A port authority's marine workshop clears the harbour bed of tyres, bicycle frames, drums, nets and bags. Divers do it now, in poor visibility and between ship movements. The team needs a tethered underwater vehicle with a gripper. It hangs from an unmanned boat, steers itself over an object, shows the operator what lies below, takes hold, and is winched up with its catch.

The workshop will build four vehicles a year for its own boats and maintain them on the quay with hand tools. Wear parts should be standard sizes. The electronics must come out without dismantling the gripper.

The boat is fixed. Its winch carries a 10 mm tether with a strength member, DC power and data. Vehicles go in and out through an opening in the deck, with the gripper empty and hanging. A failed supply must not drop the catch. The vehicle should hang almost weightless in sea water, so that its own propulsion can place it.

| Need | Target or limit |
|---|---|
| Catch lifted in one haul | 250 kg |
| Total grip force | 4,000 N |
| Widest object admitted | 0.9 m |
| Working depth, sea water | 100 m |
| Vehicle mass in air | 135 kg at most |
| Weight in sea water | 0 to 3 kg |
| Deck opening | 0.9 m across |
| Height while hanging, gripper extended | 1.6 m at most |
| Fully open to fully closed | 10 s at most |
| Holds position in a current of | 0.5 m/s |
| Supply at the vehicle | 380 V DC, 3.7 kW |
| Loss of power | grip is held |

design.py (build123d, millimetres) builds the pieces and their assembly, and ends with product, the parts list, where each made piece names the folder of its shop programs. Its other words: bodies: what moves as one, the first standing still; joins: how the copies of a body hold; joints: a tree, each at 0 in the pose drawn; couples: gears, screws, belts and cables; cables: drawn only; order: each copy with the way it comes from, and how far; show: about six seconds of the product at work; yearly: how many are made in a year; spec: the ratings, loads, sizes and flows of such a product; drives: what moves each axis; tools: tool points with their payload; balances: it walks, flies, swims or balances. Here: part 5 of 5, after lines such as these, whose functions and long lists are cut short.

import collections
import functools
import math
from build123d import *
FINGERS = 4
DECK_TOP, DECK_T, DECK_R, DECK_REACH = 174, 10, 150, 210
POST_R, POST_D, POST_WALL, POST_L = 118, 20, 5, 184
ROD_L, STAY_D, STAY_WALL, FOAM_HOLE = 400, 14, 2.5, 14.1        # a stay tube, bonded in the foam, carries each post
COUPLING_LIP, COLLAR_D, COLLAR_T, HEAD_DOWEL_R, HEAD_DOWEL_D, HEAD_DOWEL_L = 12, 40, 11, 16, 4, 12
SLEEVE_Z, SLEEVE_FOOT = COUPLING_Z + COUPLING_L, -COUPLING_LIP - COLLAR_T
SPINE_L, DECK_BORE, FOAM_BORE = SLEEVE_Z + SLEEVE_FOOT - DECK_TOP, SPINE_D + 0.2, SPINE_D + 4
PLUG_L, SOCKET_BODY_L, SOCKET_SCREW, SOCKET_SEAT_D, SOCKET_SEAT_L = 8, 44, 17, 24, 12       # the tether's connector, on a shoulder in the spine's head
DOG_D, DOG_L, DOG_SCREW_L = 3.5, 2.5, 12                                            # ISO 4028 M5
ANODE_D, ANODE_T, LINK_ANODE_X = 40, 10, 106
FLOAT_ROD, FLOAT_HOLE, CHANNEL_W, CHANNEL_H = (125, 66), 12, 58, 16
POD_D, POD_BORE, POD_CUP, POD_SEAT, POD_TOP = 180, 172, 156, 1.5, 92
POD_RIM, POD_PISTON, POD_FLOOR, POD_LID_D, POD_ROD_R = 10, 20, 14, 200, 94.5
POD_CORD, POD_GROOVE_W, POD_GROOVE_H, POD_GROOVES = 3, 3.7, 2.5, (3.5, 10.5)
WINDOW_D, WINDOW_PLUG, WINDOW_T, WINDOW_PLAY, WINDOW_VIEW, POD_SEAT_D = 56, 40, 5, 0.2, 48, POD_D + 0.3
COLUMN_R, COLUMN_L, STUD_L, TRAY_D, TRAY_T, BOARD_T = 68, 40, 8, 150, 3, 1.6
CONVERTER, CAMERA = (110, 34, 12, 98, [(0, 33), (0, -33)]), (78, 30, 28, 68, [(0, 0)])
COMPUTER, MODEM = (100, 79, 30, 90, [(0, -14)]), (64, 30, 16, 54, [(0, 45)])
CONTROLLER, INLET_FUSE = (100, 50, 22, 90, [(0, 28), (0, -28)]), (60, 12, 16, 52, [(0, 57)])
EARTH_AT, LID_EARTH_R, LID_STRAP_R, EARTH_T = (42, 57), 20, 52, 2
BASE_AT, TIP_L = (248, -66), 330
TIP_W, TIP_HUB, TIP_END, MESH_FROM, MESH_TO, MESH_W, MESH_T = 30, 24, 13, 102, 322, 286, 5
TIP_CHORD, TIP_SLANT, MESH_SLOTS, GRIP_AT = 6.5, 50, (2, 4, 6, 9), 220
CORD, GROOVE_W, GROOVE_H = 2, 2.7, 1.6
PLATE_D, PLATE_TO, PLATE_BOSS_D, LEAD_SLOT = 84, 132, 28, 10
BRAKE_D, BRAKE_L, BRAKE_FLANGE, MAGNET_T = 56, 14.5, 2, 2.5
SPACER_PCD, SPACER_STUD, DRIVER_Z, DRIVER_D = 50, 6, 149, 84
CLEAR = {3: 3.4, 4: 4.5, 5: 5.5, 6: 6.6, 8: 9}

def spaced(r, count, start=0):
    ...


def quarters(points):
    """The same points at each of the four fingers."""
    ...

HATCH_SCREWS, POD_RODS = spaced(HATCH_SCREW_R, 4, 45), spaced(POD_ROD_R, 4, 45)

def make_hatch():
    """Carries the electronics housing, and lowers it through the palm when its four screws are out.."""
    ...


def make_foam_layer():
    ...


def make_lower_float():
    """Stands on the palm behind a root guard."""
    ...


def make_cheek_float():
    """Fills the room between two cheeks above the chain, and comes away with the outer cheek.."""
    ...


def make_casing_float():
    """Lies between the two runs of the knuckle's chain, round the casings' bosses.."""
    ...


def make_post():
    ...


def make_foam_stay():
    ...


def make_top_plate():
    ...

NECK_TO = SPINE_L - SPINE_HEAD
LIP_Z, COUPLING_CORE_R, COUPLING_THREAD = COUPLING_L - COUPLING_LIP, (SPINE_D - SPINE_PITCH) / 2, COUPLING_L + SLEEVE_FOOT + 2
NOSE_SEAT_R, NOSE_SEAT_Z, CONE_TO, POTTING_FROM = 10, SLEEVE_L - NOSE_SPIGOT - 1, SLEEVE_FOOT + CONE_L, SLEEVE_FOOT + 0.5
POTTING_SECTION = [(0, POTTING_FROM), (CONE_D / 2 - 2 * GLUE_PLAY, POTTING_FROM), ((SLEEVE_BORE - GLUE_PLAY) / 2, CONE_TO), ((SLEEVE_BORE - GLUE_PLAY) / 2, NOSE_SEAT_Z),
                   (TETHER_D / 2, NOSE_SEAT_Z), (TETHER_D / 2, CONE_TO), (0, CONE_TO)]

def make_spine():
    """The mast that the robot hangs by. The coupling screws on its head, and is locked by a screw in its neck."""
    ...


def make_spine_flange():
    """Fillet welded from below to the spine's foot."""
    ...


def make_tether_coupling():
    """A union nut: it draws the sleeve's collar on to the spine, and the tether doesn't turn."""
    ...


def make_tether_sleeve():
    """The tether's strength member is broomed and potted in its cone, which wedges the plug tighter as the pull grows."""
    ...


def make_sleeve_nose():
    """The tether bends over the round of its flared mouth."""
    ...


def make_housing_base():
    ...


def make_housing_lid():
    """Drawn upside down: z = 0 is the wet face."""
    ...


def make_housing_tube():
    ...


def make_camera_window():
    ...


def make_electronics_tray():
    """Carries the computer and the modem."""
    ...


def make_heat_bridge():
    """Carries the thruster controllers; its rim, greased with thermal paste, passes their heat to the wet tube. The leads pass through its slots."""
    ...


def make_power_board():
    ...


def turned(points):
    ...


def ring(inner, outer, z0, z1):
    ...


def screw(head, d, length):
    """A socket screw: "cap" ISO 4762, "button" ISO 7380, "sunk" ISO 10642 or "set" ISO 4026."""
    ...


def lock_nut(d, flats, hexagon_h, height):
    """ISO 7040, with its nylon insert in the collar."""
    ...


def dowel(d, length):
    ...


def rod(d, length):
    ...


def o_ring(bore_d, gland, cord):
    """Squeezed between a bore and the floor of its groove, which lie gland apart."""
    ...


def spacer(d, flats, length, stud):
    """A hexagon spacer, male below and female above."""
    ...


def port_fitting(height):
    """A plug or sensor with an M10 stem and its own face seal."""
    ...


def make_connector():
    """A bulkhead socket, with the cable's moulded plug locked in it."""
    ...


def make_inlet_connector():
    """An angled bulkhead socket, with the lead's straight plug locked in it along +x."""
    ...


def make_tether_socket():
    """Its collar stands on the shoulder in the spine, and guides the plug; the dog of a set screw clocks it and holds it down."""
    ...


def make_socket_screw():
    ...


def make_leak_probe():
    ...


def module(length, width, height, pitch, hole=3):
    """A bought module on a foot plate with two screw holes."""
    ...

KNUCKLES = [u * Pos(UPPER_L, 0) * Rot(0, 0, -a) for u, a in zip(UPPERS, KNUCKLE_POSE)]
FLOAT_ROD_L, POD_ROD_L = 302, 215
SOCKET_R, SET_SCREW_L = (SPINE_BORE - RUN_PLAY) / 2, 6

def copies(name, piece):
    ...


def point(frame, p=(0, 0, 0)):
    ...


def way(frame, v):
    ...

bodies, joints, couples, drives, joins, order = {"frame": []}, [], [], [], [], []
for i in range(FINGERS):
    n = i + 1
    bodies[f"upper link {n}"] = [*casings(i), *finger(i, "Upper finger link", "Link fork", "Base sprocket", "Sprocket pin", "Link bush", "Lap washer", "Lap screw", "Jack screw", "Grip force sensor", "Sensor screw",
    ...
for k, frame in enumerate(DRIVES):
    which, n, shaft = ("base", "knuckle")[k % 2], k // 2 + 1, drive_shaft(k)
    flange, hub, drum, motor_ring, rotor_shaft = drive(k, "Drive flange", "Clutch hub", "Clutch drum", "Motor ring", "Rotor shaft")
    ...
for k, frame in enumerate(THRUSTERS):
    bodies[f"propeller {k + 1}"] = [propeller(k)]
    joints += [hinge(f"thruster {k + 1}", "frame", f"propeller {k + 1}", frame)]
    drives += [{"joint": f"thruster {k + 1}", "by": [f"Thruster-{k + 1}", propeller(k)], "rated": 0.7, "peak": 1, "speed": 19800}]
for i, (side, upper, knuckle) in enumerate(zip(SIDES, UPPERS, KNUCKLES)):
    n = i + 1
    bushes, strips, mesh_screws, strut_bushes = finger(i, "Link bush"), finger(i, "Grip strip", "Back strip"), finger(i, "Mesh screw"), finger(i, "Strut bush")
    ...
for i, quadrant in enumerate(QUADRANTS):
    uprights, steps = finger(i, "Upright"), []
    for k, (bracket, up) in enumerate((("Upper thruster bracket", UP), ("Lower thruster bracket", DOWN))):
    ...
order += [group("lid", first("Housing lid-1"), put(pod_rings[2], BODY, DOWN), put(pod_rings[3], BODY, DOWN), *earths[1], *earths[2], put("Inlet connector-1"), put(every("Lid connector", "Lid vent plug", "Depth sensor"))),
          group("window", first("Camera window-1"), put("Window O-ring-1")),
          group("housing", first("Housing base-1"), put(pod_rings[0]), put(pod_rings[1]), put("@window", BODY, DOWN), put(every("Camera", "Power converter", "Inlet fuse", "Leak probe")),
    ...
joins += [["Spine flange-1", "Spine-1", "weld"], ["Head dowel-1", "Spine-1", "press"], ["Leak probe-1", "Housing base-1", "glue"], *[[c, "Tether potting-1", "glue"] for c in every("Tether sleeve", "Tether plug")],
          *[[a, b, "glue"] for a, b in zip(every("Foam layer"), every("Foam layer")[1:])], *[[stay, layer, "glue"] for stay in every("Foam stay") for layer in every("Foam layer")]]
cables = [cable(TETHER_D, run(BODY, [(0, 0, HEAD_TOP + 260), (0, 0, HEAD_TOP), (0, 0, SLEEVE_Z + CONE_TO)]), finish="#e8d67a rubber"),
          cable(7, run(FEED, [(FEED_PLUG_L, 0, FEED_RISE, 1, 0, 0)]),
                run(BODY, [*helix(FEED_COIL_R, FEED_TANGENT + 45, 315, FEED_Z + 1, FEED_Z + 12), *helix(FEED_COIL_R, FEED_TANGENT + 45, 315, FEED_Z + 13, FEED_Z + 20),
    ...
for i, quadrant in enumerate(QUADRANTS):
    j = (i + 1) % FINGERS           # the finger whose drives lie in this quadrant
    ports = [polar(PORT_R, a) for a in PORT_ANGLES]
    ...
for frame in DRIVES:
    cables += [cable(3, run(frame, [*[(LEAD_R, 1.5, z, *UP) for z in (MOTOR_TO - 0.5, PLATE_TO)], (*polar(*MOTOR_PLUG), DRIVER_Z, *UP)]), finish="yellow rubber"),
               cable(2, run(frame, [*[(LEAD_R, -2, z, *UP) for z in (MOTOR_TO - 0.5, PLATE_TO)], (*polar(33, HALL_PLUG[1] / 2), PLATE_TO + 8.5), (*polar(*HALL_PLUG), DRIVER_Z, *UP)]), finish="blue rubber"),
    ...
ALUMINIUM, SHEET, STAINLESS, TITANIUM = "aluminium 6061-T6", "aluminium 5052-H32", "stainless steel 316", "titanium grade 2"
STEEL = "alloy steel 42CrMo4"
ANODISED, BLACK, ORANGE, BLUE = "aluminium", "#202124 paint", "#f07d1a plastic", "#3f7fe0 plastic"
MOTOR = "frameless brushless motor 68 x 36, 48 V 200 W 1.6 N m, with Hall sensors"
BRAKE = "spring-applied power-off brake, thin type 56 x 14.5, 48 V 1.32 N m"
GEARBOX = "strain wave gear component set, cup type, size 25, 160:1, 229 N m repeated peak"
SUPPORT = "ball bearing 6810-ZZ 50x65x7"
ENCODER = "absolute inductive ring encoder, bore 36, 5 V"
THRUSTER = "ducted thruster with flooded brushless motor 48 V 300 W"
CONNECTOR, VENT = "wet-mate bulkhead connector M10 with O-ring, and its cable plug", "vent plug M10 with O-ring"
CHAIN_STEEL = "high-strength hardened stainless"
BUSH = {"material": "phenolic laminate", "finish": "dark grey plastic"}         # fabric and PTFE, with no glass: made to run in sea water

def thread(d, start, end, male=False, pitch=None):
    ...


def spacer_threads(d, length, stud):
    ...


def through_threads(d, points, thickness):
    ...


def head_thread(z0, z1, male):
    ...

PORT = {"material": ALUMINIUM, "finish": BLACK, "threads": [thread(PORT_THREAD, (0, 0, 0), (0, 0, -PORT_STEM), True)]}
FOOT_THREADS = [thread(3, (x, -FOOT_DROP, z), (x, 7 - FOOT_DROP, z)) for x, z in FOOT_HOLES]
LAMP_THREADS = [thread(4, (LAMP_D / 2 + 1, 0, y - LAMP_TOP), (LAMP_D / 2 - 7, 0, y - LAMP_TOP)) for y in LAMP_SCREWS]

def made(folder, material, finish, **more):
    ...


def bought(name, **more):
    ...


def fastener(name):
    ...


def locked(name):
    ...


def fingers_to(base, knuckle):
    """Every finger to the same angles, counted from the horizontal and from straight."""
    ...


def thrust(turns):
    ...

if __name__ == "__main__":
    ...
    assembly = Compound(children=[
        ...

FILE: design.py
        *copies("Lower float", make_lower_float()),  # Lower float
        *copies("Cheek float", make_cheek_float()),  # Cheek float
        *copies("Casing float", make_casing_float()),  # Casing float
        *copies("Float rod", rod(6, FLOAT_ROD_L)),  # Float rod
        *copies("Anode", ring(CLEAR[6], ANODE_D, 0, ANODE_T)),  # Anode
        *copies("Anode nut", lock_nut(6, 10, 5.2, 7)),  # Anode nut
        *copies("Foam layer", make_foam_layer()),  # Foam layer
        *copies("Foam rod", rod(8, ROD_L)),  # Foam rod
        *copies("Foam stay", make_foam_stay()),  # Foam stay
        *copies("Post", make_post()),  # Post
        *copies("Top plate", make_top_plate()),  # Top plate
        *copies("Top nut", lock_nut(8, 13, 6.8, 9.2)),  # Top nut
        *copies("Spine", make_spine()),  # Spine
        *copies("Spine flange", make_spine_flange()),  # Spine flange
        *copies("Spine screw", screw("sunk", 8, 20)),  # Spine screw
        *copies("Head dowel", dowel(HEAD_DOWEL_D, HEAD_DOWEL_L)),  # Head dowel
        *copies("Tether socket", make_tether_socket()),  # Tether socket
        *copies("Socket screw", make_socket_screw()),  # Socket screw
        *copies("Head screw", screw("set", 5, SET_SCREW_L)),  # Head screw
        *copies("Tether coupling", make_tether_coupling()),  # Tether coupling
        *copies("Coupling screw", screw("set", 8, 10)),  # Coupling screw
        *copies("Tether sleeve", make_tether_sleeve()),  # Tether sleeve
        *copies("Tether potting", turned(POTTING_SECTION)),  # Tether potting
        *copies("Tether plug", turned([(0, SLEEVE_FOOT - POTTING_FROM - PLUG_L), (SOCKET_R, SLEEVE_FOOT - POTTING_FROM - PLUG_L, 1), (SOCKET_R, 0), (0, 0)])),  # Tether plug
        *copies("Sleeve nose", make_sleeve_nose()),  # Sleeve nose
        *copies("Housing base", make_housing_base()),  # Housing base
        *copies("Housing tube", make_housing_tube()),  # Housing tube
        *copies("Housing lid", make_housing_lid()),  # Housing lid
        *copies("Housing O-ring", o_ring(POD_BORE, POD_GROOVE_H, POD_CORD)),  # Housing O-ring
        *copies("Housing rod", rod(5, POD_ROD_L)),  # Housing rod
        *copies("Housing nut", lock_nut(5, 8, 4.7, 6.2)),  # Housing nut
        *copies("Hatch", make_hatch()),  # Hatch
        *copies("Hatch screw", screw("sunk", 6, 14)),  # Hatch screw
        *copies("Camera window", make_camera_window()),  # Camera window
        *copies("Window O-ring", o_ring(WINDOW_PLUG, GROOVE_H, CORD)),  # Window O-ring
        *copies("Lid connector", make_connector()),  # Lid connector
        *copies("Inlet connector", make_inlet_connector()),  # Inlet connector
        *copies("Lid vent plug", port_fitting(9)),  # Lid vent plug
        *copies("Depth sensor", port_fitting(14)),  # Depth sensor
        *copies("Camera", module(*CAMERA[:4])),  # Camera
        *copies("Power converter", module(*CONVERTER[:4])),  # Power converter
        *copies("Inlet fuse", module(*INLET_FUSE[:4])),  # Inlet fuse
        *copies("Leak probe", make_leak_probe()),  # Leak probe
        *copies("Earth terminal", ring(4.3, 9, 0, EARTH_T)),  # Earth terminal
        *copies("Earth screw", screw("cap", 4, 8)),  # Earth screw
        *copies("Tray column", spacer(4, 7, COLUMN_L, STUD_L)),  # Tray column
        *copies("Electronics tray", make_electronics_tray()),  # Electronics tray
        *copies("Heat bridge", make_heat_bridge()),  # Heat bridge
        *copies("Computer", module(*COMPUTER[:4])),  # Computer
        *copies("Tether modem", module(*MODEM[:4])),  # Tether modem
        *copies("Thruster controller", module(*CONTROLLER[:4])),  # Thruster controller
        *copies("Module screw", screw("cap", 3, 8)),  # Module screw
        *copies("Tray screw", screw("cap", 3, 6)),  # Tray screw
        *copies("Power board", make_power_board()),  # Power board
        *copies("Power board screw", screw("cap", 4, 8)),  # Power board screw
    ])

product = {
    "name": "Underwater litter grapple ROV with four-finger gripper",
    "yearly": 4,
    "pieces": {
        "Palm": made("palm", ALUMINIUM, ANODISED),
        "Deck": made("deck", ALUMINIUM, ANODISED, threads=through_threads(8, spaced(POST_R, 4), DECK_T) + through_threads(6, quarters([FLOAT_ROD]), DECK_T)),
        "Palm screw": locked("ISO10642 M6x20"),
        "Deck screw": locked("ISO10642 M6x20"),
        "Drive cheek": made("drive_cheek", ALUMINIUM, ANODISED),
        "Outer cheek": made("outer_cheek", ALUMINIUM, ANODISED),
        "Cage arm": made("cage_arm", ALUMINIUM, ANODISED),
        "Arm screw": locked("ISO4762 M6x20"),
        "Cheek dowel": fastener("ISO2338 8x70"),
        "Cheek bush": bought("flanged marine bush 40x44x12", **BUSH, grams=7),
        "Pinion bush": bought("flanged marine bush 20x23x11.5", **BUSH, grams=2),
        "Drive shaft bush": bought("flanged marine bush 30x34x12", **BUSH, grams=5),
        "Drive flange": made("drive_flange", ALUMINIUM, ANODISED),
        "Drive dowel": fastener("ISO2338 8x16"),
        "Flange screw": locked("ISO4762 M8x20"),
        "Shaft seal": bought("pressure shaft seal 35x47x7 FKM with PTFE lip and dust lip, 25 bar", material="rubber FKM", finish="black rubber", grams=9),
        "Bearing outer ring": bought("stainless ball bearing 6006-2RS 30x55x13", material="stainless steel 420", finish="steel", grams=75),
        "Bearing inner ring": bought("stainless ball bearing 6006-2RS 30x55x13", material="stainless steel 420", finish="steel", grams=45),
        "Bearing circlip": bought("stainless circlip DIN 472 55x2", material="stainless spring steel 301", finish="steel", flexible=True, grams=8),
        "Seal sleeve": bought("seal sleeve 30x35x20, stainless with a plunge-ground chromium oxide track, 70 HRC", material=STAINLESS, finish="dark grey paint", grams=39),
        "Shaft O-ring": bought("ORING 27x1.5", material="rubber NBR"),
        "Joint encoder head": bought(ENCODER, finish="green plastic", grams=10),
        "Joint encoder ring": bought(ENCODER, finish="black plastic", grams=12),
        "Base drive shaft": made("base_drive_shaft", TITANIUM, "titanium"),
        "Knuckle drive shaft": made("knuckle_drive_shaft", TITANIUM, "titanium"),
        "Clutch hub": made("clutch_hub", STEEL, "blackened steel"),
        "Tolerance ring": bought("torque-limiting tolerance ring 58x60x15, slips at 240 to 280 N m", material="spring steel", finish="steel", grams=9),
        "Clutch drum": made("clutch_drum", STEEL, "blackened steel"),
        "Clutch washer": made("end_washer", TITANIUM, "titanium"),
        "Clutch screw": locked("ISO10642 M6x16"),
        "Support outer ring": bought(SUPPORT, material="bearing steel 100Cr6", finish="steel", grams=30),
        "Support inner ring": bought(SUPPORT, material="bearing steel 100Cr6", finish="steel", grams=22),
        "Flexspline": bought(GEARBOX, finish="steel", grams=85),
        "Flexspline screw": bought("ISO4762 M8x12 class 12.9 with locking patch", material=STEEL, finish="blackened steel"),
        "Circular spline": bought(GEARBOX, finish="blackened steel", grams=165),
        "Wave generator": bought(GEARBOX, finish="steel", grams=170),
        "Gear tube": made("gear_tube", ALUMINIUM, ANODISED),
        "Motor ring": made("motor_ring", ALUMINIUM, "#1d4fb8 paint"),
        "Can O-ring": bought("ORING 90x2", material="rubber NBR"),
        "Tie screw": bought("ISO4762 M4x70 class 12.9 with locking patch", material=STEEL, finish="blackened steel"),
        "Motor stator": bought(MOTOR, finish="blackened steel", grams=295),
        "Motor rotor": bought(MOTOR, finish="steel", grams=95),
        "Rotor shaft": made("rotor_shaft", ALUMINIUM, ANODISED),
        "Rotor outer ring": bought("BEARING 6801"),
        "Rotor inner ring": bought("BEARING 6801"),
        "Motor end plate": made("motor_end_plate", ALUMINIUM, ANODISED),
        "Brake body": bought(BRAKE, finish="zinc steel", grams=145),
        "Brake disc": bought(BRAKE, finish="brown plastic", grams=15),
        "Encoder magnet": bought("neodymium magnet 6x2.5 N35H, diametrically magnetised", finish="chrome", grams=0.5),
        "Driver spacer": bought("hexagon spacer M3x15, male and female", finish="stainless steel", grams=4, threads=spacer_threads(3, DRIVER_Z - PLATE_TO - BRAKE_FLANGE, SPACER_STUD)),
        "Driver board": made("driver_board", "FR4", "green plastic"),
        "Driver screw": locked("ISO4762 M3x8"),
        "Motor can": made("motor_can", ALUMINIUM, ANODISED),
        "Can screw": locked("ISO10642 M3x10"),
        "Can connector": bought(CONNECTOR, **PORT, grams=18),
        "Can vent plug": bought(VENT, **PORT, grams=7),
        "Drive sprocket": made("drive_sprocket", TITANIUM, "titanium"),
        "Base sprocket": made("base_sprocket", TITANIUM, "titanium"),
        "Lay sprocket": made("lay_sprocket", TITANIUM, "titanium"),
        "Knuckle sprocket": made("knuckle_sprocket", TITANIUM, "titanium"),
        "Lay shaft": made("lay_shaft", TITANIUM, "titanium"),
        "Knuckle shaft": made("knuckle_shaft", TITANIUM, "titanium"),
        "End washer": made("end_washer", TITANIUM, "titanium"),
        "End screw": locked("ISO10642 M6x16"),
        "Shaft anode screw": locked("ISO7380 M6x25"),
        "Base shoe pin": made("base_shoe_pin", TITANIUM, "titanium"),
        "Guard shoe pin": made("guard_shoe_pin", TITANIUM, "titanium"),
        "Chain shoe": made("chain_shoe", TITANIUM, "titanium"),
        "Shoe bush": bought("flanged marine bush 20x23x11.5, flange 27", **BUSH, grams=2),
        "Shoe screw": locked("ISO10642 M5x16"),
        "Base chain": bought(f"duplex roller chain 08B-2, 38 links, {CHAIN_STEEL}, 31 kN", finish="stainless steel", grams=635),
        "Guard chain": bought(f"duplex roller chain 08B-2, 38 links, {CHAIN_STEEL}, 31 kN", finish="stainless steel", grams=635),
        "Knuckle chain": bought(f"duplex roller chain 10B-2, 50 links, {CHAIN_STEEL}, 44 kN", finish="stainless steel", grams=1430),
        "Root guard": made("root_guard", "PA12", ORANGE),
        "Guard screw": locked("ISO4762 M5x16"),
        "Base chain guard": made("base_chain_guard", STAINLESS, "stainless steel"),
        "Chain guard screw": locked("ISO7380 M5x10"),
        "Upper finger link": made("upper_link", ALUMINIUM, ANODISED),
        "Link bush": bought("flanged marine bush 40x44x16", **BUSH, grams=9),
        "Sprocket pin": fastener("ISO2338 8x50"),
        "Link fork": made("link_fork", ALUMINIUM, ANODISED),
        "Lap washer": fastener("ISO7089 M8"),
        "Lap screw": locked("ISO4762 M8x35"),
        "Jack screw": locked("ISO4762 M8x40"),
        "Link anode screw": locked("ISO7380 M6x16"),
        "Chain strut": made("chain_strut", ALUMINIUM, ANODISED),
        "Strut eccentric": made("strut_eccentric", ALUMINIUM, ANODISED),
        "Strut bush": bought("flanged marine bush 20x23x11.5", **BUSH, grams=2),
        "Strut screw": locked("ISO4026 M5x6"),
        "Grip force sensor": bought("potted strain transducer, 5 V, with amplifier", finish="dark grey plastic", grams=45),
        "Sensor screw": locked("ISO4762 M4x10"),
        "Knuckle bush": bought("flanged marine bush 32x36x26", **BUSH, grams=9),
        "Knuckle end bush": bought("flanged marine bush 25x28x21", **BUSH, grams=5),
        "Root casing": made("root_casing", "PA12", ORANGE),
        "End casing": made("end_casing", "PA12", ORANGE),
        "Blue root casing": made("root_casing", "PA12", BLUE),
        "Blue end casing": made("end_casing", "PA12", BLUE),
        "Casing grommet": bought("slit cable grommet 6 in 17, with bend relief", material="rubber CR", finish="black rubber", grams=3),
        "Casing screw": locked("ISO4762 M5x16"),
        "Finger tip link": made("tip_link", ALUMINIUM, ANODISED),
        "Finger mesh": made("finger_mesh", ALUMINIUM, ANODISED),
        "Mesh rib": made("mesh_rib", ALUMINIUM, ANODISED),
        "Mesh screw": locked("ISO10642 M5x12"),
        "Grip strip": made("grip_strip", "rubber CR", "black rubber"),
        "Back strip": made("back_strip", "rubber CR", "black rubber"),
        "Upright": made("upright", ALUMINIUM, ANODISED),
        "Ring arc": made("ring_arc", ALUMINIUM, ANODISED),
        "Upright screw": locked("ISO7380 M5x22"),
        "Clamp saddle": made("clamp_saddle", ALUMINIUM, ANODISED),
        "Clamp cap": made("clamp_cap", ALUMINIUM, ANODISED),
        "Clamp screw": locked("ISO7380 M5x30"),
        "Upper thruster bracket": made("upper_bracket", SHEET, ANODISED),
        "Lower thruster bracket": made("lower_bracket", SHEET, ANODISED),
        "Thruster": bought(THRUSTER, material="PC", finish="black plastic", grams=400, threads=FOOT_THREADS),
        "Right-hand propeller": bought(THRUSTER, material="PC", finish="#1f3f9e plastic", grams=130),
        "Left-hand propeller": bought(THRUSTER, material="PC", finish="#1f3f9e plastic", grams=130),
        "Thruster screw": locked("ISO4762 M3x12"),
        "Lamp holder": made("lamp_holder", ALUMINIUM, ANODISED),
        "Lamp": bought("subsea LED lamp 48 V 15 W", finish="#14307f paint", grams=190, threads=LAMP_THREADS),
        "Sonar": bought("down-looking imaging sonar 48 V 10 W", finish="#14307f paint", grams=260, threads=LAMP_THREADS),
        "Lamp screw": locked("ISO7380 M4x16"),
        "Upper float": made("upper_float", "foam", "#1c1c1e plastic"),
        "Middle float": made("middle_float", "foam", "#1c1c1e plastic"),
        "Lower float": made("lower_float", "foam", "#1c1c1e plastic"),
        "Cheek float": made("cheek_float", "foam", "#1c1c1e plastic"),
        "Casing float": made("casing_float", "foam", "#1c1c1e plastic"),
        "Float rod": fastener("ROD M6x302"),
        "Anode": bought("aluminium-indium anode with a steel eye, disc 40x10", material="aluminium A356", finish="zinc", grams=40),
        "Anode nut": fastener("ISO7040 M6"),
        "Foam layer": made("foam_layer", "foam", "#ecdfc4 plastic"),
        "Foam rod": fastener("ROD M8x400"),
        "Foam stay": made("foam_stay", ALUMINIUM, ANODISED),
        "Post": made("post", ALUMINIUM, ANODISED),
        "Top plate": made("top_plate", SHEET, ANODISED),
        "Top nut": fastener("ISO7040 M8"),
        "Spine": made("spine", STAINLESS, "stainless steel", threads=[head_thread(NECK_TO, SPINE_L, True)]),
        "Spine flange": made("spine_flange", STAINLESS, "stainless steel"),
        "Spine screw": locked("ISO10642 M8x20"),
        "Head dowel": fastener("ISO2338 4x12"),
        "Tether socket": bought("wet-mate socket, 3 poles, 600 V 15 A, with collar and key hole, moulded on its coiled lead", material=STAINLESS, finish="black plastic", grams=45),

        "Socket screw": bought("set screw with dog point ISO 4028 M5x12 with locking patch", material=STAINLESS, finish="stainless steel", grams=1.3,
                               threads=[thread(5, (0, 0, 0), (0, 0, DOG_L + 0.5 - DOG_SCREW_L), True)]),
        "Head screw": locked("ISO4026 M5x6"),
        "Tether coupling": made("tether_coupling", STAINLESS, "stainless steel", threads=[head_thread(0, COUPLING_THREAD, False)]),
        "Coupling screw": locked("ISO4026 M8x10"),
        "Tether sleeve": made("tether_sleeve", STAINLESS, "stainless steel"),
        "Tether potting": bought("epoxy socketing resin, poured", material="resin", finish="dark grey plastic", grams=30),
        "Tether plug": bought("wet-mate plug, 3 poles, 600 V 15 A, for potting", material=STAINLESS, finish="black plastic", grams=12),
        "Sleeve nose": made("sleeve_nose", ALUMINIUM, ANODISED),
        "Housing base": made("housing_base", ALUMINIUM, BLACK),
        "Housing tube": made("housing_tube", ALUMINIUM, BLACK),
        "Housing lid": made("housing_lid", ALUMINIUM, BLACK, threads=through_threads(5, POD_RODS, POD_RIM)),
        "Housing O-ring": bought("ORING 166x3", material="rubber NBR"),
        "Housing rod": fastener("ROD M5x215"),
        "Housing nut": fastener("ISO7040 M5"),
        "Hatch": made("hatch", ALUMINIUM, ANODISED),
        "Hatch screw": locked("ISO10642 M6x14"),
        "Camera window": made("camera_window", "acrylic", "clear"),
        "Window O-ring": bought("ORING 36x2", material="rubber NBR"),
        "Lid connector": bought(CONNECTOR, **PORT, grams=18),
        "Inlet connector": bought("angled wet-mate bulkhead connector M10 with O-ring, 3 poles, 600 V 15 A, and its cable plug", **PORT, grams=26),
        "Lid vent plug": bought(VENT, **PORT, grams=7),
        "Depth sensor": bought("depth sensor 30 bar, 5 V, M10 stem", **PORT, grams=14),
        "Camera": bought("low-light camera module, 5 V, with wide lens", finish="black plastic", grams=40),
        "Power converter": bought("isolated DC converter module 380 V to 48 V, 1750 W", finish="aluminium", grams=145),
        "Inlet fuse": bought("fuse holder with cartridge fuse 10x38, 12 A, 600 V DC", finish="black plastic", grams=20),
        "Leak probe": bought("leak probe with sponge tip, self-adhesive", finish="white plastic", grams=1),
        "Earth terminal": bought("earth ring terminal M4 with toothed washer", material="copper", finish="tin", grams=0.8),
        "Earth screw": fastener("ISO4762 M4x8"),
        "Tray column": bought("hexagon spacer M4x40, male and female", finish="stainless steel", grams=13, threads=spacer_threads(4, COLUMN_L, STUD_L)),
        "Electronics tray": made("electronics_tray", SHEET, ANODISED),
        "Heat bridge": made("heat_bridge", ALUMINIUM, ANODISED),
        "Computer": bought("vision computer 12 V 20 W with fan, CAN, Ethernet and inertial unit", finish="dark grey paint", grams=190),
        "Tether modem": bought("tether modem with Ethernet switch, 12 V 3 W", finish="blue plastic", grams=35),
        "Thruster controller": bought("four-channel brushless speed controller 48 V, 4 x 10 A, CAN", finish="dark grey paint", grams=110),
        "Module screw": locked("ISO4762 M3x8"),
        "Tray screw": locked("ISO4762 M3x6"),
        "Power board": made("power_board", "FR4", "green plastic"),
        "Power board screw": locked("ISO4762 M4x8"),
    },
    "bodies": bodies,
    "joins": joins,
    "joints": joints,
    "couples": couples,
    "drives": drives,
    "tools": [{"on": f"Finger tip link-{i + 1}", "at": point(k, (TIP_L - 30, -TIP_HUB, 0)), "payload_kg": 250 / FINGERS} for i, k in enumerate(KNUCKLES)],
    "balances": True,       # it swims, and on deck it hangs from its tether
    "cables": cables,
    "order": order,
    "show": [{"move": {**thrust(8), **fingers_to(66, 40)}, "seconds": 3.9, "steady": True}, {"move": {**thrust(11), **fingers_to(70, 64)}, "seconds": 1.8, "steady": True},
             {"move": thrust(14), "seconds": 0.6, "steady": True}, {"move": {**thrust(16), **fingers_to(62, 52)}, "seconds": 1.2, "steady": True}],
    "spec": {"grams": 120000, "volts": 380, "watts": 3700, "depth_m": 100, "ip": 68, "use": "outdoor, wet", "celsius": [-5, 40],
             "loads": [{"on": f"Finger tip link-{i + 1}", "newtons": 4000 / FINGERS, "way": way(k, (0, 1, 0)), "at": point(k, (GRIP_AT, -TIP_HUB, 0))} for i, k in enumerate(KNUCKLES)]},
}
